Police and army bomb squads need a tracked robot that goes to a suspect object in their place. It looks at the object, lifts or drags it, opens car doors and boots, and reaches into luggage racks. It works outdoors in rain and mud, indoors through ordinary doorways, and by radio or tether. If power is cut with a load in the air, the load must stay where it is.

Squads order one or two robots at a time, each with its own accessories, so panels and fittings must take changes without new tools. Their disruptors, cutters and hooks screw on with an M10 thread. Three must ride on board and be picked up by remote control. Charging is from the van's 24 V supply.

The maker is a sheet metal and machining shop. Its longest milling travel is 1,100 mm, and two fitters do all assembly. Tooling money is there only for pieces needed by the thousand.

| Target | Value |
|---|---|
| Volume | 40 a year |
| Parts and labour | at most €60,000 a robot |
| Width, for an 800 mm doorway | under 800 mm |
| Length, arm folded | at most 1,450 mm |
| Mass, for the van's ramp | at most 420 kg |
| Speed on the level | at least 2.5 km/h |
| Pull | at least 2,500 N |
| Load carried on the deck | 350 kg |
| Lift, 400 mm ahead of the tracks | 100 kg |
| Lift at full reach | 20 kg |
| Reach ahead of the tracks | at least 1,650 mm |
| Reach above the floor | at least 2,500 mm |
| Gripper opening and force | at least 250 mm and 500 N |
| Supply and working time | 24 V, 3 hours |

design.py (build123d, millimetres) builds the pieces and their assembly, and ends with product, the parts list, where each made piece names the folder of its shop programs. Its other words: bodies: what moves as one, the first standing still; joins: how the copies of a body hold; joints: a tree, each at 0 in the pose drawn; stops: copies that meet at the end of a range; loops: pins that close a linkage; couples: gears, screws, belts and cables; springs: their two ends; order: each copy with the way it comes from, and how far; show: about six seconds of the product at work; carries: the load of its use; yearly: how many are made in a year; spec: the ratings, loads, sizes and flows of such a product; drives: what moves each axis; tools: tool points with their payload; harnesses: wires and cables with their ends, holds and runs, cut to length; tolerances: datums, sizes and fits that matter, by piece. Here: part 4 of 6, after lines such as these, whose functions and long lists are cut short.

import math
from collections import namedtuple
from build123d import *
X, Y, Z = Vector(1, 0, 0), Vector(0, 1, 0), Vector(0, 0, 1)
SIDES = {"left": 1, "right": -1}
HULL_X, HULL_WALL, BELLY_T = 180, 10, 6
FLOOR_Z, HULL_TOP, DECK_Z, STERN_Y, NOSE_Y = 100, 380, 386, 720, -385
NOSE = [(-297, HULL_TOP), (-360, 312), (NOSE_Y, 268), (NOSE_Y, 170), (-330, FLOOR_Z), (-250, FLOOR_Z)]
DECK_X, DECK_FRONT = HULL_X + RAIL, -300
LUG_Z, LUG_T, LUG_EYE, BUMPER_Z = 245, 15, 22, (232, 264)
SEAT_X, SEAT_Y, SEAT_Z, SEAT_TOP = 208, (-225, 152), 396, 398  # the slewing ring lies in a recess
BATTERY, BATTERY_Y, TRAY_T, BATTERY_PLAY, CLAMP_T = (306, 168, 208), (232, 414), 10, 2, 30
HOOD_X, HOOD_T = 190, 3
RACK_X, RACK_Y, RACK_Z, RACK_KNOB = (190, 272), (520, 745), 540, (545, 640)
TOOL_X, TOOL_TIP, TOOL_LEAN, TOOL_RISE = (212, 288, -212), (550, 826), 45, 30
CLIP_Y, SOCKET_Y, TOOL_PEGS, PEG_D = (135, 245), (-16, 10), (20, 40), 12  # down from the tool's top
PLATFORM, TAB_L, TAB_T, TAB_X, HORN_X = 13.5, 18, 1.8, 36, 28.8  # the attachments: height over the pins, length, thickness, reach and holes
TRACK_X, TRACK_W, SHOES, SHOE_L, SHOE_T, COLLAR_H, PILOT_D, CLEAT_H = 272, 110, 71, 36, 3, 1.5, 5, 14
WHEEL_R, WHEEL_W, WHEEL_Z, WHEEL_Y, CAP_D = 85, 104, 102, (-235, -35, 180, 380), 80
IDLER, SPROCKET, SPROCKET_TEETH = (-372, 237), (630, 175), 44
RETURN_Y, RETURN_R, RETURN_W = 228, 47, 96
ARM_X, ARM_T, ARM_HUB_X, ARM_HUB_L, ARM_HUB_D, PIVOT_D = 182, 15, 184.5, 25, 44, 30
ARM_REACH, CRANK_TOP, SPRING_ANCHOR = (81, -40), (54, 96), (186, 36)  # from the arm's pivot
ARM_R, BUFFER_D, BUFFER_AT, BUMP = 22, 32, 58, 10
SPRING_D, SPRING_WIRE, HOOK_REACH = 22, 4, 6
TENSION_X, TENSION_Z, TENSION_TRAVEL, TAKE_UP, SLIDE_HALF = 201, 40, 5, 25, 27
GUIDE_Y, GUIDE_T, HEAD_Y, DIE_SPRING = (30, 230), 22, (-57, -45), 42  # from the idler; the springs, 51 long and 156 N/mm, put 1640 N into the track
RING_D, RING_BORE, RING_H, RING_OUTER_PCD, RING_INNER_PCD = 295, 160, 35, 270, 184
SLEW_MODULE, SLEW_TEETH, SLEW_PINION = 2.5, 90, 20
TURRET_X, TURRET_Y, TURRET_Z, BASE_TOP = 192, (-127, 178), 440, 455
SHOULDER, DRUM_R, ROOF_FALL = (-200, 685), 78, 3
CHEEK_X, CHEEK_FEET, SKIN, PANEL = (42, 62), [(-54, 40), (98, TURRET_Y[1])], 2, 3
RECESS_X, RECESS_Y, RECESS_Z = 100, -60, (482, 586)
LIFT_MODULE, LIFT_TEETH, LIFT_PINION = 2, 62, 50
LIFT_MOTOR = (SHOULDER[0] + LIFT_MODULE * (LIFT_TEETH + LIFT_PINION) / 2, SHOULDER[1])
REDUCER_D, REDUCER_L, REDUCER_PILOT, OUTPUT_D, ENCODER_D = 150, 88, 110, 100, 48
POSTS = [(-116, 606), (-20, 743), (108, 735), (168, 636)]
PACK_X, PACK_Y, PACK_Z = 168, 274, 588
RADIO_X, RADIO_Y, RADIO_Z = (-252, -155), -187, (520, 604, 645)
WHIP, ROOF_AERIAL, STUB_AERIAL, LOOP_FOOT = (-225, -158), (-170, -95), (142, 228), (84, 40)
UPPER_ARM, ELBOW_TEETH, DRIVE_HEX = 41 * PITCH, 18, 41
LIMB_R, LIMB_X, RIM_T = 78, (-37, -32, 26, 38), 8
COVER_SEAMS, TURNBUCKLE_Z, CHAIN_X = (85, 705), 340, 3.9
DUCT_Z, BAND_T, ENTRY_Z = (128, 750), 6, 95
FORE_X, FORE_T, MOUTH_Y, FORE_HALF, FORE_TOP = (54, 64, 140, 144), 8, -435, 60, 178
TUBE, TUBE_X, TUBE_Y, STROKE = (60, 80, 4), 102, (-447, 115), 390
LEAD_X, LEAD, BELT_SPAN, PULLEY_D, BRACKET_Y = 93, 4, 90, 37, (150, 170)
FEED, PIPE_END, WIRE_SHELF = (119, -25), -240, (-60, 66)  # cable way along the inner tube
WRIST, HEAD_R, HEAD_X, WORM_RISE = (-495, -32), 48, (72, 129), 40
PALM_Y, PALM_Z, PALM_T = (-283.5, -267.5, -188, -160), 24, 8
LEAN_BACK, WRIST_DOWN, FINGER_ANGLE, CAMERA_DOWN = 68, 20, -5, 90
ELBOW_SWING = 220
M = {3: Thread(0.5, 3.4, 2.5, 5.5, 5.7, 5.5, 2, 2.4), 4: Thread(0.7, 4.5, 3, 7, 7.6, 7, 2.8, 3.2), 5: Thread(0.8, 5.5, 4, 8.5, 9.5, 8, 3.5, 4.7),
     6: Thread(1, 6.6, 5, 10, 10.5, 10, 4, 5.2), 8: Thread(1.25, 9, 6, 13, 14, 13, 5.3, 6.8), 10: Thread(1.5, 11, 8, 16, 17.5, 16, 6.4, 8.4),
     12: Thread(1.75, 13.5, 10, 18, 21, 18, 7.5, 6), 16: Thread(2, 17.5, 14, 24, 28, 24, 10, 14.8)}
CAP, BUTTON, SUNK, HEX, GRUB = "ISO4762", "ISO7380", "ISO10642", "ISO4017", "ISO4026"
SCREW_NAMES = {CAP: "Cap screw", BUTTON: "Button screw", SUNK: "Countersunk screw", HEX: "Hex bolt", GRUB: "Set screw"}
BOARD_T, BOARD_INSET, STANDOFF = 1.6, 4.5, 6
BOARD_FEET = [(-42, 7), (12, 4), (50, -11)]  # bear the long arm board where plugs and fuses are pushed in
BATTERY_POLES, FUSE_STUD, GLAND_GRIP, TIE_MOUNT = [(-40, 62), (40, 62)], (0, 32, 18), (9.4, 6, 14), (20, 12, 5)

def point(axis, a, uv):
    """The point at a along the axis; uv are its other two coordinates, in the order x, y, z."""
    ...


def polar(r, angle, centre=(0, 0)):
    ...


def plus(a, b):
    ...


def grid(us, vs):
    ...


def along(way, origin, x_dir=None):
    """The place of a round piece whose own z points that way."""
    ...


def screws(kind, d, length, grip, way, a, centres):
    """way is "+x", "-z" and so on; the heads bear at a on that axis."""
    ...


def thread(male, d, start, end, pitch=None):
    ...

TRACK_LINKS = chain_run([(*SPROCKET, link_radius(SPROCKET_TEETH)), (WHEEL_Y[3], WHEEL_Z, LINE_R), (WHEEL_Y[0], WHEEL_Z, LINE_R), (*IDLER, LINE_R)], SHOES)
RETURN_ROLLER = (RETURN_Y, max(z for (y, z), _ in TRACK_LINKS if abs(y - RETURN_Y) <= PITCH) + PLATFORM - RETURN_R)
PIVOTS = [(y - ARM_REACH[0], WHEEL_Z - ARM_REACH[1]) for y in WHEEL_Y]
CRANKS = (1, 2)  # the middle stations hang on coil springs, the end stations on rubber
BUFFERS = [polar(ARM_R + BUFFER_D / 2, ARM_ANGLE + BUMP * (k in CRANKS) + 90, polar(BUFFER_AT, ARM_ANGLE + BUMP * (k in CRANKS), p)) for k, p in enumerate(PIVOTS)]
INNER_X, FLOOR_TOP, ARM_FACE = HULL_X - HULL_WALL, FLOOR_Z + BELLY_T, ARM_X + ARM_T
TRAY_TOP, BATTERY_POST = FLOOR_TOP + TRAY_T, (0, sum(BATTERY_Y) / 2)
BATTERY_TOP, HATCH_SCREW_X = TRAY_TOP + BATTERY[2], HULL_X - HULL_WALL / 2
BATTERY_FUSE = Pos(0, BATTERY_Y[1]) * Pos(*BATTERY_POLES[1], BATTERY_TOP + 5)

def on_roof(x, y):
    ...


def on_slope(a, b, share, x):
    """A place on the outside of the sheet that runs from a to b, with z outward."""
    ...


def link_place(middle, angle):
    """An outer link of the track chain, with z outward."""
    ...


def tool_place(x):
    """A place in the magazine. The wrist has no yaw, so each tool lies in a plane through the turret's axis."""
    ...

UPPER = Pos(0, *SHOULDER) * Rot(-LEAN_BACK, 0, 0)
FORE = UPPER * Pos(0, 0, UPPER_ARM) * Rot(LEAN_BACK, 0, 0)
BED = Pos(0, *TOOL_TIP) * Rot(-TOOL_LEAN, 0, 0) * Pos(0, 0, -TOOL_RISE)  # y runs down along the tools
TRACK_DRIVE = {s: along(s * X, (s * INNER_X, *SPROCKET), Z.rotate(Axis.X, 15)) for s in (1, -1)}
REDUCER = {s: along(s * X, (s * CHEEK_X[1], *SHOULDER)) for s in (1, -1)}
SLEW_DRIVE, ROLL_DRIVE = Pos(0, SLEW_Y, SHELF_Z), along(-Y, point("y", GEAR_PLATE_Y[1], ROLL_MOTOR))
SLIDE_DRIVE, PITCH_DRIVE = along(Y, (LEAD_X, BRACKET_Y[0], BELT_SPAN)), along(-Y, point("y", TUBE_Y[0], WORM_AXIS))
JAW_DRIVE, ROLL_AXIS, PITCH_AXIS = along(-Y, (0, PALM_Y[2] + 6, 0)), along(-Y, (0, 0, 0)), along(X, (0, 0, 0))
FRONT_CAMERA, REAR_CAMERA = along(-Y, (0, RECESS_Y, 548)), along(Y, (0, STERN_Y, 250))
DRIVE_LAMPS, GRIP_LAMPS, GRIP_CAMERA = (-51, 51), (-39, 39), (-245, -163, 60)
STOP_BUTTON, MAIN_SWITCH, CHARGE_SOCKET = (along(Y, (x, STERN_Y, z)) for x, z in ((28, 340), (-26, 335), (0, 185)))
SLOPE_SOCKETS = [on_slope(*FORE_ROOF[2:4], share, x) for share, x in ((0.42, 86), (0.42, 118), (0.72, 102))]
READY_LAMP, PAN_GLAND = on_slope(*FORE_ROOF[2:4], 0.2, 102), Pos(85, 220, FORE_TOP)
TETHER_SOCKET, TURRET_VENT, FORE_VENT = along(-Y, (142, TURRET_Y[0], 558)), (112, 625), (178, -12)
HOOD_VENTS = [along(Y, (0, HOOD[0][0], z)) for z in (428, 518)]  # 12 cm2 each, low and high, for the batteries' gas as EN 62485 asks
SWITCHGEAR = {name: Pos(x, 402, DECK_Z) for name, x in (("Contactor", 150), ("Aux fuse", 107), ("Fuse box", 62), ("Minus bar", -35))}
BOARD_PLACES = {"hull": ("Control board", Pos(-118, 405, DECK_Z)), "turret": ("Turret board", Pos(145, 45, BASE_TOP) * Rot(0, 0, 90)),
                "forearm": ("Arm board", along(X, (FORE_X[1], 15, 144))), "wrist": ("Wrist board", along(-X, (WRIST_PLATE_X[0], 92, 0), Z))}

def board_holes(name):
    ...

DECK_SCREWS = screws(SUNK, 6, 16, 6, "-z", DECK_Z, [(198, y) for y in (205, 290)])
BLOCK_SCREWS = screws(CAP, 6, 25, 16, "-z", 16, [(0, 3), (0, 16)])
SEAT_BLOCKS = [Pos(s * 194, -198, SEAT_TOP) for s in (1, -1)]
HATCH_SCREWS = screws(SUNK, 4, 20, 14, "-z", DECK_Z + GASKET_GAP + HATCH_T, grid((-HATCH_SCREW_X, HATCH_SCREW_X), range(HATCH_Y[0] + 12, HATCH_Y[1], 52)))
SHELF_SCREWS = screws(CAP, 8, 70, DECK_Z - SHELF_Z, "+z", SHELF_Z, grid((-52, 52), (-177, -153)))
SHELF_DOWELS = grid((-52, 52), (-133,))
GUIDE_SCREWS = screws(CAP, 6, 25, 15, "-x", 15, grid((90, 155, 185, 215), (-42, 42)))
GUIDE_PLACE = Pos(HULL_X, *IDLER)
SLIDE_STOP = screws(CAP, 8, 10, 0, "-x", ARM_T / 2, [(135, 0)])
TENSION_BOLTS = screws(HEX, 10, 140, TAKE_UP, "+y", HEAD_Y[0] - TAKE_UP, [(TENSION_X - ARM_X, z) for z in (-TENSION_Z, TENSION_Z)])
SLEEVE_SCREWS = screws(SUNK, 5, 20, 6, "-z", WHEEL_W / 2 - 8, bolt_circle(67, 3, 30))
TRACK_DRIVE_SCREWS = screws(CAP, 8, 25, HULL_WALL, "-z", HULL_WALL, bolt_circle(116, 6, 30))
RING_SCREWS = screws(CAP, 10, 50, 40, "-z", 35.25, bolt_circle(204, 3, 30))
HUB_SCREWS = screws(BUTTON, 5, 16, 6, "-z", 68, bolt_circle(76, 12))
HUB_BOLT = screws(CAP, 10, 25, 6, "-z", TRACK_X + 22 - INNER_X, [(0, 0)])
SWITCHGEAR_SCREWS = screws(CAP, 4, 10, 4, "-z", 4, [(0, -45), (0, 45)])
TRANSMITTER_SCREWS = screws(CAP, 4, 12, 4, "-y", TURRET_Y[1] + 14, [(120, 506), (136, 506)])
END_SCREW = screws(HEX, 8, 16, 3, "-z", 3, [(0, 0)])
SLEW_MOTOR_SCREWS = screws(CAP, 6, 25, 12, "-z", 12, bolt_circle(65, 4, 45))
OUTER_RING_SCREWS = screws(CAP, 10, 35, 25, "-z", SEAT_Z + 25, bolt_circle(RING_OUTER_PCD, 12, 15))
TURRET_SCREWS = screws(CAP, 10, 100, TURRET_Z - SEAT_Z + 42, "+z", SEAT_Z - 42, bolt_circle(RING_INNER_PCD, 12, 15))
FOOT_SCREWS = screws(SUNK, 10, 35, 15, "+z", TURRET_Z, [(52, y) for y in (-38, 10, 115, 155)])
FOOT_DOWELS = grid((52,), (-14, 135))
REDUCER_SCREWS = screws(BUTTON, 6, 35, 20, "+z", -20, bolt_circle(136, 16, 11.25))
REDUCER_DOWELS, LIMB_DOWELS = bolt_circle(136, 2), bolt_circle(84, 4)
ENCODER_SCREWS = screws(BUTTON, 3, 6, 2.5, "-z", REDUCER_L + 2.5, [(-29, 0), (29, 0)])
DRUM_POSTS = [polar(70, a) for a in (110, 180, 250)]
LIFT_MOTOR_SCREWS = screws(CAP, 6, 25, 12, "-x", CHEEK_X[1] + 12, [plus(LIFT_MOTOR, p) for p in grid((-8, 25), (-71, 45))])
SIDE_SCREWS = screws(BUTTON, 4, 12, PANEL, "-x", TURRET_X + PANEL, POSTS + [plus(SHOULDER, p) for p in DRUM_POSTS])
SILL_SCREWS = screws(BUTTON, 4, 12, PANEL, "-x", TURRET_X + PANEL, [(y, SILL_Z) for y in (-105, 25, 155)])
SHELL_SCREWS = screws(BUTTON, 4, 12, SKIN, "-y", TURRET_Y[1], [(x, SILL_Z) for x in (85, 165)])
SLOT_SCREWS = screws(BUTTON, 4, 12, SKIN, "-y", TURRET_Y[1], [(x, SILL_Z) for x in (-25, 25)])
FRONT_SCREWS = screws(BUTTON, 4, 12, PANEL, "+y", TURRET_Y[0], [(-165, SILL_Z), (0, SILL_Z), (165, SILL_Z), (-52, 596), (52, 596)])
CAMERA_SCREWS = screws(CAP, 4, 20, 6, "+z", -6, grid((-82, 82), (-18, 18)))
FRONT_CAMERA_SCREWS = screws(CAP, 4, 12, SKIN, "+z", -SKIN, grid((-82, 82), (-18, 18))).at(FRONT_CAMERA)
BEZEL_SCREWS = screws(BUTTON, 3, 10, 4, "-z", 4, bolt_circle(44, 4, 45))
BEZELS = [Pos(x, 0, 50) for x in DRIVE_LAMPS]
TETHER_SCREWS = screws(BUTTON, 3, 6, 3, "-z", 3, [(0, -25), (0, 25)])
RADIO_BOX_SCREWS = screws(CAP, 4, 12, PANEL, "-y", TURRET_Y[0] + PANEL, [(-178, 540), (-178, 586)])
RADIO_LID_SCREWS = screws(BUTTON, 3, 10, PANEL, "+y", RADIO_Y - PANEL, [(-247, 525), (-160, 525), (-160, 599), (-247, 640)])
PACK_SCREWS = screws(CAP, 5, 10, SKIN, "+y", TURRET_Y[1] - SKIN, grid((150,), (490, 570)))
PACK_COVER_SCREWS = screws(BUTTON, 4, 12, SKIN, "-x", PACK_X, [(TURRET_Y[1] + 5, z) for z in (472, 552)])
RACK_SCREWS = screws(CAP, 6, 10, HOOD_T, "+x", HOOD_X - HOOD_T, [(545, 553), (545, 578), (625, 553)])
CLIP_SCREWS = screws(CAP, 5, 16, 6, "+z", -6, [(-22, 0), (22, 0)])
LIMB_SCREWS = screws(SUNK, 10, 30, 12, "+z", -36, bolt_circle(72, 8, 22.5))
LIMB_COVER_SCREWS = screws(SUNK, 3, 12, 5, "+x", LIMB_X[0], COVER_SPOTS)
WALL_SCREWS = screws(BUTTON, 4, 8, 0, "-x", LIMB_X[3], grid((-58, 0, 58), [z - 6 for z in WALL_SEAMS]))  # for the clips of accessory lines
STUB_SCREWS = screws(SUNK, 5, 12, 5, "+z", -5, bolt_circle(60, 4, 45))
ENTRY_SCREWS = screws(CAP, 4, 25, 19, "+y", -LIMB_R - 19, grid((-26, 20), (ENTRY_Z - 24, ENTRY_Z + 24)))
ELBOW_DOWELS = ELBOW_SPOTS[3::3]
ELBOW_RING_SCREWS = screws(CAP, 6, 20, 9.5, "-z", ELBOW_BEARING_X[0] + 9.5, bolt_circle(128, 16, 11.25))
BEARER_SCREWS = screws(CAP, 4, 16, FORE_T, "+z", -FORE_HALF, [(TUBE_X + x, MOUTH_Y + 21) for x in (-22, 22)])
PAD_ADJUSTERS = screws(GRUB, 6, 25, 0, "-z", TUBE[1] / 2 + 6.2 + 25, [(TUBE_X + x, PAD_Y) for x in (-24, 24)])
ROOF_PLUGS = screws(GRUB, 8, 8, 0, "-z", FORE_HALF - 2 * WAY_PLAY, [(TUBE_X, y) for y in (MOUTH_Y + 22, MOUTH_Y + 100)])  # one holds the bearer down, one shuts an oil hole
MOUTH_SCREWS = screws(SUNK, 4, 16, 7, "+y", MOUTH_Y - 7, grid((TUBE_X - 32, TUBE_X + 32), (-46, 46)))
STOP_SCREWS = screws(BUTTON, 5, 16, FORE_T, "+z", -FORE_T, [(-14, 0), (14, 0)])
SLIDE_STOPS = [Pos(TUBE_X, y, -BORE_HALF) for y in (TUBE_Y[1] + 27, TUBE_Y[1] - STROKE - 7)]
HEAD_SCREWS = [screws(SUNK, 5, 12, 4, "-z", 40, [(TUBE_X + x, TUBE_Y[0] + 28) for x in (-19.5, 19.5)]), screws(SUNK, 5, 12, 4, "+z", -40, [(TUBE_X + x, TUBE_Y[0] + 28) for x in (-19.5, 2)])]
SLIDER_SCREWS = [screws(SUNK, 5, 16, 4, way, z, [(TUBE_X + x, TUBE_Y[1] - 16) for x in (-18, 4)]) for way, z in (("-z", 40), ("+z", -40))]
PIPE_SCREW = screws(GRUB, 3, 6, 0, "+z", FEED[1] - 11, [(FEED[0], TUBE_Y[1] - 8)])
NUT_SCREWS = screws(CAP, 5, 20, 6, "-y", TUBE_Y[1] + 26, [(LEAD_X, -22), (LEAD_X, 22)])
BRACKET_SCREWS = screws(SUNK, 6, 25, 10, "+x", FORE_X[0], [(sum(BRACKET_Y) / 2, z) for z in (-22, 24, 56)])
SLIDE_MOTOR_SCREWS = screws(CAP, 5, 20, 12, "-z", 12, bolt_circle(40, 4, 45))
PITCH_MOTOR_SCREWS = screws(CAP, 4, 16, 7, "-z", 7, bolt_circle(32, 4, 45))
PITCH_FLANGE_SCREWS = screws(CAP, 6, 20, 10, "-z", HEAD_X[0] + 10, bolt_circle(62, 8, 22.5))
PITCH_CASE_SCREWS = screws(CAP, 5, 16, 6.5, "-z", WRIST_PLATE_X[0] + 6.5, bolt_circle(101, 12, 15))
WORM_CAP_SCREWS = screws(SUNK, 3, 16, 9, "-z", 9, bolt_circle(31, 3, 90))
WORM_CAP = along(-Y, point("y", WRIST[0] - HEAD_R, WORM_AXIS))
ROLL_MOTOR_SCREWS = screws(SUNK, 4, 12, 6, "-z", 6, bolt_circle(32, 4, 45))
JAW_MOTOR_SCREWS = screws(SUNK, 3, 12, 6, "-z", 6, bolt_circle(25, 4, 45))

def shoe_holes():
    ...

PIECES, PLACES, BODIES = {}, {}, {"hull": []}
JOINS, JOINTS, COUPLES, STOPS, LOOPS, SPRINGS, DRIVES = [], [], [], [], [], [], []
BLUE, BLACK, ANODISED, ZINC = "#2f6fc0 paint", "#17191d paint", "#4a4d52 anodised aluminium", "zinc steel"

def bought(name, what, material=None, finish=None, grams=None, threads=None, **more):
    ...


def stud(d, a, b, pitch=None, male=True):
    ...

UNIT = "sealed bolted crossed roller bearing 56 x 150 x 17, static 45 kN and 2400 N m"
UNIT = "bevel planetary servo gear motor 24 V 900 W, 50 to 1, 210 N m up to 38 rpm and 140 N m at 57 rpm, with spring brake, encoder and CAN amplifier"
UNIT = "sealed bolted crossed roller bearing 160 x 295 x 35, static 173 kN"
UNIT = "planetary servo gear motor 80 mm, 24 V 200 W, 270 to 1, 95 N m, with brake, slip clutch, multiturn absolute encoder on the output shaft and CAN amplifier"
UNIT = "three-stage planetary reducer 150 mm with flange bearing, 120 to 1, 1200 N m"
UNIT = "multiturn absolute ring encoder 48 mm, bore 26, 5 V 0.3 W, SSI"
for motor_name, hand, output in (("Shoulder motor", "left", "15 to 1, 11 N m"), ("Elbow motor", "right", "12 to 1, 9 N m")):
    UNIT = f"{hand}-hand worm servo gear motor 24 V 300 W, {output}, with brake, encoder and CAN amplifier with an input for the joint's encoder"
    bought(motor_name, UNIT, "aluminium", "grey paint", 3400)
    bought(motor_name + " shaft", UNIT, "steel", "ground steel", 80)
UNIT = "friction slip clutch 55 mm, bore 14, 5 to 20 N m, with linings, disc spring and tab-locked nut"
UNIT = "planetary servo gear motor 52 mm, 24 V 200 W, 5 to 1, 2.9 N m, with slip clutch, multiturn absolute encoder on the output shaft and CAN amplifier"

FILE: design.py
bought("Slide motor", UNIT, "aluminium", "grey paint", 1250, SLIDE_MOTOR_SCREWS.threads())
bought("Slide motor shaft", UNIT, "steel", "ground steel", 45)
UNIT = "self-locking lead screw Tr20 x 4 with machined end and bronze flange nut"
bought("Lead screw", UNIT, "steel", "bright steel", 930, stud(12, 190, 198))
bought("Lead nut", UNIT, "bronze", "bronze", 130)
bought("Screw pulley", "timing pulley HTD 5M, 24 teeth, bore 12", "aluminium", "aluminium", 55)
bought("Motor pulley", "timing pulley HTD 5M, 24 teeth, without flanges, bore 12 with flat", "steel", "blackened steel", 140)
bought("Timing belt", "timing belt HTD 300-5M-15", "rubber CR", "black rubber", 18)
UNIT = "brushless servo motor 42 mm, 24 V 150 W, 0.45 N m, with brake, encoder and CAN amplifier"
bought("Pitch motor", UNIT, "aluminium", "grey paint", 800, PITCH_MOTOR_SCREWS.threads())
bought("Pitch motor shaft", UNIT, "steel", "ground steel", 30)
UNIT = "worm reducer set, 40 centres, 10 to 1, wheel on a slip hub set to 3.9 N m"
bought("Pitch worm", UNIT, "steel", "ground steel", 100, stud(8, HEAD_R + 16.5, HEAD_R + 22))
bought("Pitch worm wheel", UNIT, "bronze", "bronze", 180)
bought("Pitch slip hub", UNIT, "steel", "blackened steel", 180)
UNIT = "sealed flanged ball bearing F608-2RS, 8 x 22 x 7"
bought("Worm bearing inner ring", UNIT, "bearing steel", "ground steel", 4)
bought("Worm bearing outer ring", UNIT, "bearing steel", "ground steel", 9)
UNIT = "strain wave reducer size 32 with cable tube, 120 to 1, 281 N m average and 459 N m peak, with absolute output encoder, 24 V 0.5 W, CAN"
bought("Pitch reducer", UNIT, "steel", "brass", 2050, PITCH_CASE_SCREWS.threads())
bought("Pitch reducer flange", UNIT, "steel", "bright steel", 480, PITCH_FLANGE_SCREWS.threads())
bought("Pitch reducer input", UNIT, "steel", "ground steel", 100)
UNIT = "planetary servo gear motor 42 mm, 24 V 80 W, 135 to 1, 24 N m, with brake, slip clutch, multiturn absolute encoder on the output shaft and CAN amplifier"
bought("Roll motor", UNIT, "aluminium", "grey paint", 850, ROLL_MOTOR_SCREWS.threads())
bought("Roll motor shaft", UNIT, "steel", "ground steel", 40)
UNIT = "planetary servo gear motor 32 mm, 24 V 60 W, 6 N m, with a self-locking lead screw 12 x 2 floating on its shaft, encoder and CAN amplifier"
bought("Jaw motor", UNIT, "steel", "grey steel", 400, JAW_MOTOR_SCREWS.threads())
bought("Jaw screw", UNIT, "steel", "bright steel", 85, stud(12, 8, PALM_Y[2] + 6 - PALM_Y[1], 2))
UNIT = "thrust ball bearing 51100, 10 x 24 x 9, static 14 kN"
bought("Thrust bearing shaft washer", UNIT, "bearing steel", "ground steel", 7)
bought("Thrust bearing housing washer", UNIT, "bearing steel", "ground steel", 13)
UNIT = "thrust needle bearing AXK 1226 with two washers AS 1226, 12 x 26 x 4, static 30 kN"
bought("Needle bearing shaft washer", UNIT, "bearing steel", "ground steel", 3)
bought("Needle bearing housing washer", UNIT, "bearing steel", "ground steel", 6)
UNIT = "slip ring with flying leads, 10 ways of 5 A"
bought("Slip ring", UNIT, "aluminium", "black plastic", 60)
bought("Slip ring rotor", UNIT, "aluminium", "aluminium", 40)
bought("Battery", "lead-gel battery 12 V 85 Ah, case 306 x 168 x 208, with two folding handles and M8 studs", "ABS", "grey plastic", 30000, [thread(True, 8, (*p, BATTERY[2] + 5), (*p, BATTERY[2] + 16)) for p in BATTERY_POLES])
bought("Battery fuse", "battery terminal fuse 58 V 150 A, stud M8", "PA6-GF30", "black plastic", 80)
bought("Contactor", "sealed contactor 24 V coil 4 W, 200 A", "PA6-GF30", "black plastic", 430)
bought("Fuse box", "four-way fuse box 32 V with fuses of 60, 60, 50 and 10 A", "PA6-GF30", "black plastic", 160)
bought("Aux fuse", "fuse holder 32 V with two studs M6 and a fuse of 10 A", "PA6-GF30", "black plastic", 45)
bought("Minus bar", "insulated bus bar 200 A, four studs M6", "PA6-GF30", "black plastic", 110)
bought("Stop button", "emergency stop button 22 mm, 24 V 3 A, normally closed, IP67", "PA6", "#c0281e plastic", 45, stud(22, 0, -16, 1.5))
bought("Main switch", "battery master switch 24 V 200 A with key", "PA6-GF30", "black plastic", 180, stud(22, -BELLY_T, 14, 1.5))
bought("Socket", "circular panel socket M16, 24 V 10 A, with dust cap", "brass", "nickel", 35, stud(16, 0, -12, 1.5))
bought("Tether socket", "sealed tether socket with fibre converter for CAN, video and sound, and cap, 24 V 1 W", "aluminium", "aluminium", 70)
bought("Ready lamp", "green LED panel lamp M8 with resistor and flying leads, 24 V 0.3 W", "PC", "#20a050 plastic", 4, stud(8, 0, -12))
bought("Camera", "sealed colour bullet camera 24 mm with balanced video output, 24 V 1.5 W", "aluminium", "black", 35)
bought("Lamp", "sealed reflector lamp 35 mm, 24 V 5 W", "aluminium", "chrome", 50)
UNIT = "pan-tilt camera with 18 x zoom, balanced video output, two lamps and CAN servo motors, 24 V 30 W"
bought("Pan base", UNIT, "aluminium", BLACK, 300)
bought("Pan yoke", UNIT, "aluminium", BLACK, 650)
bought("Tilt head", UNIT, "aluminium", BLACK, 850)
bought("Tilt lamp glass", UNIT, "glass", "chrome", 4)
bought("Tilt lens", UNIT, "glass", "clear", 4)
bought("Radio", "data radio modem with CAN and two aerial ports for diversity, 24 V 5 W", "aluminium", "aluminium", 90, stud(10, 0, 14, 1))
bought("Whip aerial", "UHF whip aerial 346 mm", "stainless steel", "black plastic", 45, stud(10, 0, 11, 1, False))
bought("Roof aerial", "UHF aerial 190 mm with panel base", "PA6", "black plastic", 70, stud(16, 0, -8, 1.5))
bought("Stub aerial", "video link collinear aerial 248 mm", "PA6", "#8b8c8e plastic", 110, stud(12, 0, -10, 1))
bought("Transmitter", "video and audio transmitter with balanced inputs, 24 V 12 W", "aluminium", "aluminium", 320, [thread(False, 12, (*STUB_AERIAL, PACK_Z - SKIN - 0.5), (*STUB_AERIAL, PACK_Z - 15), 1)])
bought("Microphone", "weatherproof stalk microphone with balanced line amplifier, 24 V 0.1 W", "ABS", "black plastic", 25)

# ---------------------------------------------------------------- putting it together
# "glue" is retaining compound on round seats and threads, and silicone round cameras and lamps
# Deck, turret seat, camera housings and the covers of turret and arm are bedded in liquid gasket, which is not drawn
class Bench:
    """A sub-assembly. It places copies in its link's frame and keeps the order in which they go on."""

    def __init__(self, body, frame=Location()):
        self.body, self.frame, self.steps = body, frame, []

    def at(self, *spot):
        return tuple((self.frame * Pos(Vector(*spot))).position)

    def way(self, *way):
        return tuple(Vector(self.at(*way)) - self.frame.position)

    def aside(self, body=None, frame=Location()):
        return Bench(body or self.body, self.frame * frame)

    def copy(self, name, place=Location(), body=None):
        PLACES.setdefault(name, []).append(self.frame * place)
        BODIES.setdefault(body or self.body, []).append(f"{name}-{len(PLACES[name])}")
        return f"{name}-{len(PLACES[name])}"

    def put(self, copies, move):
        """move: the way out from its place as one vector, or a list of them; or a word for what is laid in place."""
        if isinstance(move, str):
            self.steps.append({"put": copies, "in_place": move})
        elif isinstance(move, list):
            self.steps.append({"put": copies, "path": [self.way(m) for m in move]})
        else:
            self.steps.append({"put": copies, **({"from": self.way(move.normalized()), "travel": move.length} if self.steps else {})})

    def fit(self, name, move=Z, *places, body=None, **joins):
        copies = [self.copy(name, place, body) for place in places or [Location()]]
        self.put(copies, move)
        for how, others in joins.items():
            JOINS.extend([copy, other, how] for copy in copies for other in ([others] if isinstance(others, str) else others))
        return copies[0] if len(copies) == 1 else copies

    def unit(self, move, *parts):
        """The parts of one bought unit, each (name, place, body)."""
        copies = [self.copy(*part) for part in parts]
        self.put(copies, move)
        return copies

    def bearing(self, number, move, place, inner_body, outer_body):
        return self.unit(move, (f"Bearing {number} inner ring", place, inner_body), (f"Bearing {number} outer ring", place, outer_body))

    def screw(self, *sets, body=None, then=()):
        for s in sets:
            name = f"{SCREW_NAMES[s.kind]} M{s.d}x{s.length}"
            bought(name, f"{s.kind} M{s.d}x{s.length}", finish=ZINC)
            out = s.way * -(s.length + 2)
            copies = self.fit(name, [out, *then] if then else out, *(along(-s.way, p) for p in s.heads), body=body)
        return copies

    def take(self, bench, name, move):
        first = not self.steps
        self.steps.append({"group": name, "steps": bench.steps})
        self.put(["@" + name], move)
        if first:
            self.steps[:] = bench.steps

    def knob(self, place):
        self.unit(place.z_axis.direction * 30, ("Star knob", place), ("Knob cap", place))

    def dowels(self, d, length, places, **joins):
        bought(f"Dowel {d}x{length}", f"ISO2338 {d}x{length}")
        return self.fit(f"Dowel {d}x{length}", places[0].z_axis.direction * (length + 2), *places, **joins)

    def end_cap(self, place, body=None, washer="End washer"):
        self.fit(washer, place.z_axis.direction * 20, place, body=body)
        self.screw(END_SCREW.at(place), body=body)

    def board(self, link, then=()):
        name, place = BOARD_PLACES[link]
        up = place.z_axis.direction * 20
        self.fit("Standoff", up, *(place * Pos(*hole) for hole in board_holes(name)))
        board = self.fit(name, up, place * Pos(0, 0, STANDOFF))
        self.screw(screws(BUTTON, 3, 6, BOARD_T, "-z", STANDOFF + BOARD_T, board_holes(name)).at(place), then=then)
        return board

    def joint(self, name, on, at, axis, moves=None, kind="hinge", **more):
        JOINTS.append({"name": name, "type": kind, "on": on, "moves": moves or name, "at": self.at(at), "axis": self.way(axis), **more})


def join(how, *pairs):
    JOINS.extend([a, b, how] for a, b in pairs)


def couple(follows, drive, between, **how):
    COUPLES.append({"follows": follows, "drive": drive, "between": between, **how})


def drive(joint, by, rated, peak, speed, brake=True, **more):
    """The peak of an arm axis is where its clutch slips. The controller keeps the links apart: the whole ranges need the arm raised."""
    DRIVES.append({"joint": joint, "by": by, "rated": rated, "peak": peak, "speed": speed, "brake": brake, **more})


def weld_hull(shop):
    belly = shop.fit("Belly")
    nose = shop.fit("Nose", -Y * 60, weld=belly)
    tray = shop.fit("Battery tray", Z * 300, Pos(0, 0, FLOOR_TOP), weld=belly)
    shop.fit("Battery fence", Z * 300, Pos(0, 0, TRAY_TOP), weld=tray)
    shop.fit("Cable stand", Z * 300, Pos(0, 5, FLOOR_TOP), weld=belly)
    for side, s in SIDES.items():
        wall = shop.fit("Hull side", s * X * 60, Pos((s - 1) / 2 * (HULL_X + INNER_X), 0, 0), weld=[belly, nose])
        shop.fit(f"{side.title()} rail", s * X * 60, weld=wall)
    bumper = shop.fit("Bumper", -Y * 60, weld=nose)
    shop.fit("Towing lug", -Y * 60, Pos(0, NOSE_Y - BELLY_T, LUG_Z), weld=bumper)
    shop.fit("Plaque", (Z - Y) * 30, on_slope(*NOSE[:2], 0.45, 0), glue=nose)


def fit_wheel(shop, s, name, carrier, axle, centre):
    bench = shop.aside(name, along(s * X, (s * TRACK_X, *centre)))
    wheel = bench.fit("Road wheel")
    sleeve = bench.fit("Wheel sleeve", Z * 110)
    bench.screw(SLEEVE_SCREWS)
    for z, way in ((-40, -1), (24, 1)):
        inner, outer = bench.bearing(6204, Z * 40 * way, Pos(0, 0, z), carrier, name)
        join("press", (outer, sleeve), (inner, axle))
    shop.take(bench, name, s * X * 120)
    shop.end_cap(bench.frame * Pos(0, 0, 38), carrier)
    shop.fit("Wheel cap", s * X * 20, bench.frame * Pos(0, 0, WHEEL_W / 2 - 8), body=name, press=wheel)
    shop.joint(name, carrier, (s * TRACK_X, *centre), X)
    return name, wheel


def fit_running_gear(shop, side, s):
    def out(x, centre):
        return along(s * X, (s * x, *centre))

    def flat(centre):
        return Pos(s * (ARM_X + ARM_T / 2), *centre)

    away, wheels, track = s * X * 60, [], f"{side} track"
    tooth = Vector(0, *polar(1, TRACK_LINKS[0][1]))
    by = shop.unit([-s * X * 119, Z * 420], ("Track drive", TRACK_DRIVE[s]), ("Track drive shaft", along(s * X, (s * INNER_X, *SPROCKET), tooth), track))
    shop.screw(TRACK_DRIVE_SCREWS.at(TRACK_DRIVE[s]))
    shop.joint(track, "hull", (s * TRACK_X, *SPROCKET), X)
    drive(track, by, 210, 420, 340)
    shop.fit("Pivot pin", away, *(out(HULL_X, p) for p in PIVOTS))
    shop.fit("Roller axle", away, out(HULL_X, RETURN_ROLLER))
    shop.fit("Nut M16", [-away / 2, Y * 50, Z * 300], *(out(INNER_X - M[16].nut, p) for p in PIVOTS + [RETURN_ROLLER]))
    shop.fit("Anchor post", away, *(out(HULL_X, plus(PIVOTS[k], SPRING_ANCHOR)) for k in CRANKS))
    buffers = shop.fit("Rubber buffer", away, *(out(HULL_X, p) for p in BUFFERS))
    join("press", *zip(buffers, shop.fit("Buffer bolt", away, *(out(HULL_X, p) for p in BUFFERS))))

    tensioner = f"{side} tensioner"
    bench = shop.aside(tensioner, Pos(0, *IDLER) * Rot(0, 90 - 90 * s, 0))
    slide = bench.fit("Idler slide", X, Pos(ARM_X + ARM_T / 2, 0, 0))
    bench.fit("Slide head", -Y * 30, Pos(ARM_X, 0, 0), weld=slide)
    idler_axle = bench.fit("Wheel axle", X * 30, along(X, (ARM_X, 0, 0)), weld=slide)
    bolts, seat = bench.screw(TENSION_BOLTS.at(Pos(ARM_X, 0, 0))), GUIDE_Y[0] - DIE_SPRING  # they are screwed in to take up the track
    for name, y in (("Nut M10", HEAD_Y[1]), ("Nut M10", seat - 2 - 2 * M[10].nut), ("Nut M10", seat - 2 - M[10].nut), ("Washer M10", seat - 2), ("Tension spring", seat)):
        springs = bench.fit(name, Y * 100, *(along(Y, (TENSION_X, y, z), Z) for z in (-TENSION_Z, TENSION_Z)))
    for spring, z in zip(springs, (-TENSION_Z, TENSION_Z)):
        SPRINGS.append({"copy": spring, "from": [tensioner, bench.at(TENSION_X, seat, z)], "to": ["hull", bench.at(TENSION_X, GUIDE_Y[0], z)]})
    guide = bench.fit("Slide guide", Y * 200, Pos(HULL_X, 0, 0), body="hull")
    bench.screw(SLIDE_STOP.at(Pos(ARM_X + ARM_T / 2, 0, 0)))
    shop.fit("Slide liner", away, bench.frame * Pos(HULL_X, 0, 0), glue=f"Hull side-{1 if s > 0 else 2}")
    shop.take(bench, tensioner, away)
    shop.screw(GUIDE_SCREWS.at(GUIDE_PLACE).side(s))
    shop.joint(tensioner, "hull", flat(IDLER).position, Y, kind="slide", range=[0, TENSION_TRAVEL])
    STOPS.append({"joint": tensioner, "at": TENSION_TRAVEL, "between": [bolts[0], guide]})

    arms = []
    for k, pivot in enumerate(PIVOTS):
        name = f"{side} swing arm {k + 1}"
        bench = shop.aside(name)
        arm = bench.fit("Bell crank" if k in CRANKS else "Swing arm", away, flat(pivot))
        arms.append((name, bench.fit("Wheel axle", away, out(ARM_X, plus(pivot, ARM_REACH)), weld=arm)))
        hub = bench.fit("Swing hub", away, out(ARM_HUB_X, pivot), weld=arm)
        bench.fit("Pivot bush", away, out(ARM_HUB_X, pivot), press=hub)
        if k in CRANKS:
            bench.fit("Spring post", away, out(ARM_FACE, plus(pivot, CRANK_TOP)))
        shop.take(bench, name, away)
        shop.end_cap(out(ARM_HUB_X + ARM_HUB_L + 0.2, pivot), washer="Pivot washer")
        shop.joint(name, "hull", flat(pivot).position, X, range=[0, BUMP if k in CRANKS else 3])  # an end station rests on its rubber buffer, and squeezes it
        if k in CRANKS:
            STOPS.append({"joint": name, "at": BUMP, "between": [arm, buffers[k]]})
    for k in CRANKS:
        top, anchor = (Vector(s * (ARM_FACE + 12), *plus(PIVOTS[k], p)) for p in (CRANK_TOP, SPRING_ANCHOR))
        eye = (anchor - top).normalized() * HOOK_REACH
        SPRINGS.append({"copy": shop.fit("Bogie spring", away, along(eye, top - eye, eye.cross(X))), "from": [arms[k][0], top - eye], "to": ["hull", anchor + eye]})

    roller = shop.fit("Return roller", away * 2, out(TRACK_X, RETURN_ROLLER), body=f"{side} roller")
    shop.end_cap(out(TRACK_X + RETURN_W / 2 - 13.8, RETURN_ROLLER))
    shop.fit("Roller cap", away, out(TRACK_X + RETURN_W / 2 - 7, RETURN_ROLLER), body=f"{side} roller", press=roller)
    shop.joint(f"{side} roller", "hull", (s * TRACK_X, *RETURN_ROLLER), X)
    wheels.append((f"{side} roller", roller))
    wheels.append(fit_wheel(shop, s, f"{side} idler", tensioner, idler_axle, IDLER))
    for k, (carrier, axle) in enumerate(arms):
        wheels.append(fit_wheel(shop, s, f"{side} wheel {k + 1}", carrier, axle, (WHEEL_Y[k], WHEEL_Z)))

    bench = shop.aside(track, along(s * X, (s * TRACK_X, *SPROCKET), tooth))
    bench.fit("Sprocket hub")
    rings = [bench.fit("Tapped sprocket ring", -Z * 50, Pos(0, 0, -14.75)), bench.fit("Sprocket ring", Z * 80, Pos(0, 0, 4.75))]
    shop.take(bench, f"{side} sprocket", away * 2)
    shop.fit("Hub washer", away, bench.frame * Pos(0, 0, 16), body=track)
    shop.screw(HUB_BOLT.at(TRACK_DRIVE[s]), body=track)
    shop.fit("Sprocket cover", away, bench.frame, body=track)
    shop.screw(RING_SCREWS.at(bench.frame), HUB_SCREWS.at(bench.frame), body=track)

    # Each shoe, with its cleat vulcanised on, is held by two guide horns and comes off singly; the band is wrapped round the wheels and closed by its connecting link.
    bench, rows = shop.aside(), {}
    chain = bench.fit("Track chain", X, Pos(s * TRACK_X, 0, 0))
    for middle, angle in TRACK_LINKS:
        rows.setdefault(round(angle, 3), []).append(Pos(s * TRACK_X, 0, 0) * link_place(middle, angle) * Pos(0, 0, PLATFORM))
    horns = [along(-Z, (*hole, -TAB_T)) for hole in shoe_holes()]
    for name, seats in (("Track shoe", [Location()]), ("Track cleat", [Pos(0, 0, SHOE_T)]), ("Guide horn", horns)):
        for angle, places in rows.items():
            copies, outward = [bench.copy(name, place * seat) for place in places for seat in seats], Vector(0, *polar(1, angle))
            bench.put(copies, [outward * -32, away * 2] if name == "Guide horn" else outward * 25)
            JOINS.extend([copy, copy.replace("cleat", "shoe"), "overmould"] for copy in copies if name == "Track cleat")
    shop.take(bench, f"{side} track band", "wound")
    STOPS.append({"joint": tensioner, "at": 0, "between": [wheels[1][1], chain]})  # the springs press the idler into the track; the slot runs on for take-up
    for k, (name, wheel) in enumerate(wheels):
        couple(name, track, [wheel, rings[k % 2]], belt=chain)


def fit_hull_inside(shop):
    shop.fit("Stop button", Y * 60, STOP_BUTTON)
    shop.fit("Panel nut M22", -Y * 40, STOP_BUTTON * Pos(0, 0, -BELLY_T - 4))
    shop.fit("Main switch", -Y * 45, MAIN_SWITCH)
    shop.fit("Panel nut M22", Y * 50, MAIN_SWITCH)
    shop.fit("Socket", Y * 30, CHARGE_SOCKET)
    shop.take(drive_camera(shop, REAR_CAMERA), "rear camera", Y * 40)
    shop.screw(CAMERA_SCREWS.at(REAR_CAMERA))
    shop.fit("Battery", Z * 300, *(Pos(0, y, TRAY_TOP) for y in BATTERY_Y))
    shop.fit("Battery post", Z * 300, Pos(*BATTERY_POST, TRAY_TOP))
    shop.fit("Battery clamp", Z * 80, Pos(*BATTERY_POST, BATTERY_TOP))
    shop.fit("End washer", Z * 60, Pos(*BATTERY_POST, BATTERY_TOP + CLAMP_T))
    shop.screw(screws(HEX, 8, 12, 4, "-z", BATTERY_TOP + CLAMP_T + 3, [BATTERY_POST]))
    shop.fit("Battery fuse", Z * 60, BATTERY_FUSE)
    shop.fit("Tie mount", [X * 10, Z * 60], *(along(X, (-INNER_X, y, z)) for z, y in grid((348, 366), (420, 140))), glue="Hull side-2")
    shop.fit("Deck", [Z * 60 - Y * 16, Z * 80])
    shop.screw(DECK_SCREWS, DECK_SCREWS.side(-1))
    shop.board("hull")
    for name, place in SWITCHGEAR.items():
        shop.fit(name, Z * 60, place)
        shop.screw(SWITCHGEAR_SCREWS.at(place))
    shop.fit("Nut M8", Z * 90, *(Pos(x, middle + y, BATTERY_TOP + 8) for middle in BATTERY_Y for x, y in BATTERY_POLES))


def fit_slewing_gear(turret):
    """Ring, gear and drive go under the turret on the bench, where the mesh can be felt and every screw is in the open."""
    turret.fit("Ring spacer", -Z * 30)
    bench = turret.aside("hull")
    seat = bench.fit("Turret seat")
    bench.dowels(8, 20, [along(-Z, (*p, SEAT_Z - 1)) for p in SHELF_DOWELS], press=seat)
    bench.fit("Accessory block", Z * 40, *SEAT_BLOCKS)
    bench.screw(*(BLOCK_SCREWS.at(p) for p in SEAT_BLOCKS))
    bench.unit(Z * 30, ("Slewing ring outer",), ("Slewing ring inner", Location(), "turret"))
    bench.screw(OUTER_RING_SCREWS)
    turret.take(bench, "slewing ring", -Z * 60)
    wheel = turret.fit("Slew gear", -Z * 60, Pos(0, 0, SEAT_Z - 42))
    turret.screw(TURRET_SCREWS)
    bench, pinion_place = turret.aside("hull"), SLEW_DRIVE * Rot(0, 0, 90)
    bench.fit("Slew shelf")
    by = bench.unit(-Z * 60, ("Slew motor", SLEW_DRIVE), ("Slew motor shaft", pinion_place, "slew pinion"))
    bench.screw(SLEW_MOTOR_SCREWS.at(SLEW_DRIVE))
    pinion = bench.fit("Slew pinion", Z * 60, pinion_place * Pos(0, 0, 25), body="slew pinion")
    bench.end_cap(SLEW_DRIVE * Pos(0, 0, 47), "slew pinion")
    turret.take(bench, "slew drive", -Z * 60)
    turret.screw(SHELF_SCREWS, body="hull")
    turret.joint("turret", "hull", (0, 0, SEAT_Z + RING_H / 2), Z, range=[-205, 205])
    turret.joint("slew pinion", "hull", SLEW_DRIVE.position, Z)
    couple("slew pinion", "turret", [pinion, wheel], ratio=-SLEW_TEETH / SLEW_PINION)
    drive("turret", by, 400, 520, 15)


def drive_camera(parent, place):
    bench = parent.aside(frame=place)
    housing = bench.fit("Camera housing")
    bench.fit("Camera", Z * 50, Pos(0, 0, 14), glue=housing)
    bench.fit("Lamp", Z * 50, *(Pos(x, 0, 14) for x in DRIVE_LAMPS), glue=housing)
    bench.fit("Lamp bezel", Z * 20, *BEZELS)
    bench.screw(*(BEZEL_SCREWS.at(place) for place in BEZELS))
    return bench


def fit_hood(shop):
    bench = shop.aside()
    hood = bench.fit("Hood")
    for s in (1, -1):
        side = bench.fit("Hood side", s * X * 30, Pos((s - 1) * (HOOD_X - HOOD_T / 2), 0, 0), weld=hood)
        bench.fit("Hood foot", s * X * 30, Pos((s - 1) / 2 * (HOOD_X + DECK_X - 1), 0, 0), weld=side)
    for side, s in SIDES.items():
        rack = bench.aside()
        bed = rack.fit("Rack bed", Z, BED * (Location() if s > 0 else Pos(0, 0, -6) * Rot(0, 180, 0)))
        trestles = rack.fit("Rack trestle", -Z * 40, *(Pos(s * x - 3 - RACK_X[0], 0, 0) for x in (RACK_X[0] + 3, RACK_X[1] - 3)), weld=bed)
        rack.fit("Rack front", -Y * 40, Pos(s * sum(RACK_X) / 2, RACK_Y[0], RACK_Z), weld=trestles)
        sockets = [BED * tool_place(x) * Pos(0, y) for x in TOOL_X if s * x > 0 for y in CLIP_Y]
        rack.fit("Tool socket", BED.z_axis.direction * 30, *sockets)
        rack.screw(*(CLIP_SCREWS.at(p) for p in sockets))
        bench.take(rack, f"{side} tool rack", s * X * 40)
        bench.screw(RACK_SCREWS.side(s))
        bench.knob(along(-s * X, (s * (RACK_X[0] + 16), *RACK_KNOB)))
    for k, x in enumerate(TOOL_X):
        tool = bench.aside(frame=BED * tool_place(x) * along(Y, (0, 0, TOOL_RISE - 0.2)))
        carrier = tool.fit("Tool carrier", rests=[f"Tool socket-{2 * k + n}" for n in (1, 2)])
        tool.dowels(PEG_D, 50, [along(Y, (0, -25, z)) for z in TOOL_PEGS], press=carrier)
        if k == 0:
            tool.fit("Lifting hook", Z * 20, Pos(0, 0, 280))
        bench.take(tool, f"tool {k + 1}", tool.frame.z_axis.direction * -220)
    bench.fit("Ball plunger", BED.z_axis.direction * 30, *(BED * tool_place(x) * Pos(0, y, TOOL_RISE + 14.5) for x, y in grid(TOOL_X, CLIP_Y)))  # keep the tools in on a slope
    bench.fit("Filter vent", Y * 30, *HOOD_VENTS)
    bench.fit("Vent nut", -Y * 30, *(place * Pos(0, 0, -HOOD_T - 6) for place in HOOD_VENTS))
    for name in ("Hatch gasket", "Hood gasket"):
        shop.fit(name, Z * 200, glue="Deck-1")
    lid = shop.aside()
    hatch = lid.fit("Hatch")
    lid.fit("Hatch foot", -Z * 20, Location(), Pos(-2 * HATCH_SCREW_X, 0, 0), weld=hatch)
    shop.take(lid, "hatch", Z * 30)
    shop.screw(HATCH_SCREWS)
    return bench


def lift_cheek(turret, s, name, output_body, turn):
    """A cheek with its reducer, and the worm gear motor that drives this through a slip clutch and a spur stage."""
    bench, away = turret.aside(), s * X * 60
    shaft, motor = f"{name} input", f"{name} motor"
    bench.fit("Left cheek" if s > 0 else "Right cheek")
    flange = turn * along(s * X, (s * CHEEK_X[1], 0, 0))
    reducer = bench.aside()
    case, output, quill = reducer.unit(away, ("Lift reducer", REDUCER[s]), ("Lift reducer output", flange, output_body), ("Lift reducer input", REDUCER[s], shaft))
    reducer.dowels(8, 24, [REDUCER[s] * along(-Z, (*p, 12)) for p in REDUCER_DOWELS], press=case)
    bench.take(reducer, f"{name} reducer", away)
    bench.screw(REDUCER_SCREWS.at(REDUCER[s]))
    _, rotor = bench.unit(away, ("Joint encoder", REDUCER[s]), ("Joint encoder rotor", REDUCER[s] * Pos(0, 0, REDUCER_L + 0.5), shaft))
    join("glue", (rotor, quill))  # a slip fit with retaining compound, so that no force goes through the reducer's bearings
    bench.screw(ENCODER_SCREWS.at(REDUCER[s]))
    axis = along(s * X, (0, *LIFT_MOTOR)) * Rot(0, 0, 180 / LIFT_PINION)
    by = bench.unit(away, (f"{name.title()} motor",), (f"{name.title()} motor shaft", axis, motor))
    bench.screw(LIFT_MOTOR_SCREWS.side(s))
    bench.fit("Slip clutch hub", away, axis, body=motor)
    bench.screw(screws(GRUB, 5, 16, 0, "-x", 25, [(0, 148)]).at(axis), body=motor)
    pinion = bench.fit("Lift pinion", away, axis * Pos(0, 0, 156), body=motor)
    bench.fit("Slip clutch nut", away, axis, body=motor)
    wheel = bench.fit("Lift gear", away, REDUCER[s] * Pos(0, 0, 95), body=shaft)
    bench.end_cap(REDUCER[s] * Pos(0, 0, 109), shaft)
    bench.fit("Cover post", away, *(along(s * X, (s * CHEEK_X[1], *p)) for p in POSTS))
    bench.fit("Drum post", away, *(along(s * X, (s * (CHEEK_X[1] + REDUCER_L), *plus(SHOULDER, p))) for p in DRUM_POSTS))
    bench.joint(shaft, "turret", (s * 130, *SHOULDER), X)
    bench.joint(motor, "turret", (s * 130, *LIFT_MOTOR), X)
    couple(shaft, "shoulder" if s > 0 else "chain shaft", [quill, output], ratio=120, unit=True)
    couple(motor, shaft, [pinion, wheel], ratio=-LIFT_TEETH / LIFT_PINION)
    return bench, by


def build_turret():
    turret = Bench("turret")
    cheek, by = lift_cheek(turret, 1, "shoulder", "upper arm", UPPER)
    turret.take(cheek, "left cheek", X)
    turret.joint("shoulder", "turret", (0, *SHOULDER), X, "upper arm", range=[LEAN_BACK - 85, LEAN_BACK + 144])
    drive("shoulder", by, 1200, 1560, 8)  # clutch set to 12 N m

    def on_axis(x, z=0):
        return along(X, (x, 0, z))

    limb = Bench("upper arm", UPPER)
    wall = limb.fit("Arm wall")
    rims = [limb.fit(name, -X * 70, weld=wall) for name in ("Shoulder rim", "Elbow rim")]
    duct = limb.fit("Arm duct", -Y * 30, Pos(-3, -LIMB_R - 7.5), weld=rims)
    limb.fit("Elbow band", Z * 130, Pos(-3, 0, 0), weld=rims[1])
    limb.fit("Duct cleat", -Y * 30, *(Pos(-3, -LIMB_R - 15, z) for z in (255, 300, 345)), weld=duct)
    limb.screw(WALL_SCREWS)
    for rim, z in zip(rims, (200, 640)):
        limb.fit("Tie mount", -X * 30, along(Y, (-25, RIM_T - LIMB_R, z), Z), glue=rim)
    limb.fit("Shaft bush", X * 30, on_axis(LIMB_X[2]), press=wall)
    limb.dowels(8, 24, [on_axis(LIMB_X[2]) * Pos(*p) for p in LIMB_DOWELS], press=wall)
    elbow, bench = on_axis(0, UPPER_ARM), limb.aside("forearm")
    _, inner = bench.unit(X * 30, ("Elbow bearing outer", elbow, "upper arm"), ("Elbow bearing inner", elbow))
    elbow_shaft = bench.fit("Elbow shaft", -X * 40, elbow, press=inner)
    bench.dowels(10, 35, [elbow * Pos(*p, FORE_X[1] - 35.5) for p in ELBOW_DOWELS], press=elbow_shaft)
    limb.take(bench, "elbow bearing", X * 70)
    limb.screw(ELBOW_RING_SCREWS.at(elbow))
    driven = limb.fit("Elbow sprocket", -X * 80, on_axis(4, UPPER_ARM), body="forearm")
    limb.fit("Circlip", -X * 40, on_axis(-12.8, UPPER_ARM), body="forearm", snap=elbow_shaft)
    turret.take(limb, "upper arm", -X * 60)
    limb = Bench("upper arm", UPPER)
    limb.steps = turret.steps
    limb.screw(LIMB_SCREWS.at(on_axis(CHEEK_X[1])))
    bench = limb.aside("chain shaft")
    bench.fit("Chain shaft", X, on_axis(0))
    driver = bench.fit("Elbow sprocket", X * 60, on_axis(3.8))
    limb.take(bench, "chain shaft", -X * 90)
    chain = limb.fit("Elbow chain", "wound", Pos(CHAIN_X, 0, 0))
    bench = limb.aside()
    plate = bench.fit("Shoulder plate")
    bench.fit("Cover bush", X * 20, on_axis(LIMB_X[0]), press=plate)
    limb.take(bench, "shoulder plate", -X * 80)
    bench = limb.aside()
    bench.fit("Elbow plate")
    bench.fit("Elbow stub", X * 20, on_axis(LIMB_X[1], UPPER_ARM))
    bench.screw(STUB_SCREWS.at(on_axis(LIMB_X[1], UPPER_ARM)))
    limb.take(bench, "elbow plate", -X * 80)
    limb.fit("Arm cover", -X * 30)  # after the turnbuckle has been set and locked
    limb.screw(LIMB_COVER_SCREWS)
    limb.fit("Cable entry", -Y * 40)
    limb.screw(ENTRY_SCREWS)
    limb.fit("Conduit gland", X * 20, along(X, (26, -LIMB_R - 13, ENTRY_Z)))
    limb.joint("elbow", "upper arm", (0, 0, UPPER_ARM), X, "forearm", range=[-ELBOW_SWING, 0], after={"shoulder": LEAN_BACK})
    limb.joint("chain shaft", "upper arm", (0, 0, 0), X)
    couple("chain shaft", "elbow", [driver, driven], belt=chain)

    cheek, by = lift_cheek(turret, -1, "elbow", "chain shaft", UPPER)
    turret.take(cheek, "right cheek", -X * 80)
    drive("elbow", by, 730, 950, 10, **{"with": "shoulder"})  # clutch set to 7.5 N m
    bench = turret.aside()
    base = bench.fit("Turret base")
    bench.dowels(8, 24, [Pos(s * x, y, TURRET_Z + 1) for x, y in FOOT_DOWELS for s in (1, -1)], press=base)
    turret.take(bench, "turret base", -Z * 40)
    turret.screw(FOOT_SCREWS, FOOT_SCREWS.side(-1))
    turret.fit("Cable gland M20", Z * 30, Pos(0, 0, BASE_TOP))
    fit_slewing_gear(turret)
    return turret


def fit_turret_front(turret):
    bench = turret.aside()
    front = bench.fit("Turret front")
    recess = bench.fit("Camera recess", Y * 30, weld=front)
    for s in (1, -1):
        bench.fit("Recess end", s * X * 20, Pos(s * (RECESS_X + SKIN / 2) - SKIN / 2, 0, 0), weld=recess)
    bench.take(drive_camera(bench, FRONT_CAMERA), "front camera", -Y * 80)
    bench.screw(FRONT_CAMERA_SCREWS)
    bench.fit("Tether socket", -Y * 30, TETHER_SOCKET)
    bench.screw(TETHER_SCREWS.at(TETHER_SOCKET))
    bench.fit("Radio box", -Y * 30)
    bench.screw(RADIO_BOX_SCREWS)
    bench.fit("Radio", [-Z * 16, -Y * 60], Pos(*WHIP, RADIO_Z[2] - 5))
    bench.fit("Whip aerial", Z * 30, Pos(*WHIP, RADIO_Z[2]))
    turret.take(bench, "turret front", -Y * 240)
    turret.screw(FRONT_SCREWS)


def close_turret(turret):
    turret.board("turret")
    turret.fit("Slot floor", [Z * 2, Y * 310])
    turret.screw(SLOT_SCREWS)
    for side, s in SIDES.items():
        bench, roof = turret.aside(), on_roof(*(LOOP_FOOT if s > 0 else ROOF_AERIAL))
        bench.fit(f"{side.title()} shell")
        bench.fit("Conduit gland" if s > 0 else "Roof aerial", roof.z_axis.direction * 30, roof)
        bench.fit("Panel nut M16", roof.z_axis.direction * -30, roof * Pos(0, 0, -SKIN - 4))
        turret.take(bench, f"{side} shell", s * X * 140)
        turret.screw(SHELL_SCREWS.side(s))
    turret.fit("Pack plate", Y * 30)
    turret.screw(PACK_SCREWS, PACK_SCREWS.side(-1))
    turret.fit("Transmitter", Y * 30)
    turret.screw(TRANSMITTER_SCREWS)


def cover_turret(turret):
    turret.fit("Radio lid", -Y * 30)
    turret.screw(RADIO_LID_SCREWS)
    bench = turret.aside()
    cover = bench.fit("Pack cover")
    for s in (1, -1):
        bench.fit("Pack end", s * X * 20, Pos((s - 1) * (PACK_X - SKIN / 2), 0, 0), weld=cover)
    turret.take(bench, "pack cover", [Y * 80, Z * 60])
    turret.screw(PACK_COVER_SCREWS, PACK_COVER_SCREWS.side(-1))
    turret.fit("Stub aerial", Z * 30, Pos(*STUB_AERIAL, PACK_Z - SKIN - 0.5))
    for s in (1, -1):
        turret.fit("Turret side", X * 30 if s > 0 else Z * 340, Pos((s - 1) * (TURRET_X + PANEL / 2), 0, 0))
        turret.screw(SIDE_SCREWS.side(s), SILL_SCREWS.side(s))
        turret.fit("Vent", s * X * 20, along(s * X, (s * (TURRET_X + PANEL), *TURRET_VENT)))


def build_forearm():
    bench = Bench("forearm", FORE)
    wall = bench.fit("Forearm wall")
    for name in ("Slider rail", "Wire shelf", "Forearm roof", "Forearm keel"):
        bench.fit(name, X * 90, weld=wall)
    bench.fit("Slide stop", X * 90, *SLIDE_STOPS)
    bench.screw(*(STOP_SCREWS.at(p) for p in SLIDE_STOPS))
    bench.fit("Socket", READY_LAMP.z_axis.direction * 25, *SLOPE_SOCKETS)
    bench.fit("Ready lamp", READY_LAMP.z_axis.direction * 25, READY_LAMP)
    bench.fit("Cable gland M12", Z * 25, PAN_GLAND)
    bench.fit("Board foot", X * 20, *(BOARD_PLACES["forearm"][1] * Pos(*p) for p in BOARD_FEET), glue=wall)
    bench.board("forearm")
    bench.fit("Tie mount", X * 90, *(along(Z, (x, *WIRE_SHELF), Y) for x in (80, 128)), glue="Wire shelf-1")
    return bench

def fit_telescope(fore):
    bench, pitch_axis = Bench("telescope", FORE), along(X, (0, *WRIST))
    wrist = Pos(0, *WRIST) * Rot(WRIST_DOWN, 0, 0)
    bench.fit("Wrist head")
    by = bench.unit(Y * 130, ("Pitch motor", PITCH_DRIVE), ("Pitch motor shaft", PITCH_DRIVE, "pitch worm"))
    bench.screw(PITCH_MOTOR_SCREWS.at(PITCH_DRIVE))
    bench.fit("Inner tube", Y * 150)
    bench.screw(*HEAD_SCREWS)
    mouth = bench.aside("forearm")
    for name in ("Tube bearer", "Wiper", "Mouth frame"):
        mouth.fit(name, -Y * 20)
    mouth.screw(MOUTH_SCREWS)
    bench.take(mouth, "tube bearer", Y * 580)
    carriage = bench.aside()
    slider = carriage.fit("Slider")
    carriage.fit("Wire pipe", -Y * 40)
    carriage.screw(PIPE_SCREW)
    bench.take(carriage, "slider", Y * 370)
    bench.screw(*SLIDER_SCREWS)
    bench.fit("Cable gland M12", Y * 20, along(Y, point("y", TUBE_Y[1] + 20, FEED)))
    lead_axis = along(Y, (LEAD_X, 0, 0))
    nut, screw = bench.unit(Y * 440, ("Lead nut",), ("Lead screw", lead_axis, "lead screw"))
    bench.screw(NUT_SCREWS)
    rear = bench.aside("forearm")
    bracket = rear.fit("Screw bracket")
    for y, way in ((BRACKET_Y[0], -1), (BRACKET_Y[1] - 8, 1)):
        inner, outer = rear.bearing(7001, Y * 20 * way, lead_axis * Pos(0, 0, y), "lead screw", "forearm")
        join("press", (outer, bracket), (inner, screw))
    slide_motor = rear.unit(-Y * 60, ("Slide motor", SLIDE_DRIVE), ("Slide motor shaft", SLIDE_DRIVE, "slide motor"))
    rear.screw(SLIDE_MOTOR_SCREWS.at(SLIDE_DRIVE))
    bench.take(rear, "screw bracket", Y * 190)
    pulleys = [bench.fit("Motor pulley", Y * 40, SLIDE_DRIVE * Pos(0, 0, 20), body="slide motor", glue=slide_motor[1]),
               bench.fit("Screw pulley", Y * 40, lead_axis * Pos(0, 0, BRACKET_Y[1]), body="lead screw", press=screw)]
    bench.fit("Thin nut M12", Y * 20, lead_axis * Pos(0, 0, BRACKET_Y[1] + 20), body="lead screw")
    belt = bench.fit("Timing belt", "wound", body="forearm")
    fore.take(bench, "telescope", X * 140)
    fore.screw(BEARER_SCREWS)
    fore.fit("Tube pad", X * 90)
    fore.screw(PAD_ADJUSTERS, ROOF_PLUGS)
    fore.fit("Thin nut M6", Z * 20, *(Pos(p.X, p.Y, FORE_HALF) for p in PAD_ADJUSTERS.heads))
    fore.screw(BRACKET_SCREWS)
    gearing = bench.aside("wrist")
    case, _, quill = gearing.unit(X, ("Pitch reducer", wrist * PITCH_AXIS), ("Pitch reducer flange", pitch_axis, "telescope"), ("Pitch reducer input", pitch_axis, "pitch input"))
    gearing.fit("Wrist plate", X * 90, wrist)
    gearing.screw(PITCH_CASE_SCREWS.at(wrist * PITCH_AXIS))
    fore.take(gearing, "pitch reducer", -X * 160)
    fore.screw(PITCH_FLANGE_SCREWS.at(pitch_axis), body="telescope")
    hub, wheel = fore.unit(X * 50, ("Pitch slip hub", pitch_axis * Pos(0, 0, TUBE_X), "pitch input"), ("Pitch worm wheel", pitch_axis * Pos(0, 0, TUBE_X - 6), "pitch input"))
    spindle, seat = bench.aside("pitch worm"), WORM_CAP * Pos(0, 0, -5.5)
    worm = spindle.fit("Pitch worm", Y, PITCH_DRIVE * Pos(0, 0, HEAD_R - 15))
    spindle.unit(-Y * 20, ("Worm bearing inner ring", seat), ("Worm bearing outer ring", seat, "telescope"))
    spindle.fit("Thin nut M8", -Y * 20, seat * Pos(0, 0, 7))
    fore.take(spindle, "pitch worm", -Y * 80)
    fore.fit("Worm cap", -Y * 20, WORM_CAP, body="telescope")
    fore.screw(WORM_CAP_SCREWS.at(WORM_CAP), body="telescope")
    join("glue", (hub, quill))  # it slides on by hand, and the flat carries the torque
    bench.joint("telescope", "forearm", (TUBE_X, MOUTH_Y, 0), -Y, kind="slide", range=[0, STROKE])
    bench.joint("lead screw", "forearm", (LEAD_X, BRACKET_Y[0] + 10, 0), Y)
    bench.joint("slide motor", "forearm", SLIDE_DRIVE.position, Y)
    bench.joint("wrist pitch", "telescope", (HEAD_X[0] - 10, *WRIST), X, "wrist", range=[-120 - WRIST_DOWN, 95 - WRIST_DOWN], after={"elbow": -LEAN_BACK})
    bench.joint("pitch input", "telescope", (HEAD_X[0] - 10, *WRIST), X)
    bench.joint("pitch worm", "telescope", PITCH_DRIVE.position, Y)
    STOPS.extend({"joint": "telescope", "at": end, "between": [slider, f"Slide stop-{k + 1}"]} for k, end in enumerate((0, STROKE)))
    couple("lead screw", "telescope", [screw, nut], ratio=360 / LEAD, unit=True)
    couple("slide motor", "lead screw", pulleys, belt=belt)
    couple("pitch input", "wrist pitch", [quill, case], ratio=-120, unit=True)
    couple("pitch worm", "pitch input", [worm, wheel], ratio=10, unit=True)
    drive("telescope", slide_motor, 1500, 1950, 40, brake=False)  # the screw locks itself
    drive("wrist pitch", by, 250, 325, 15)
    return bench
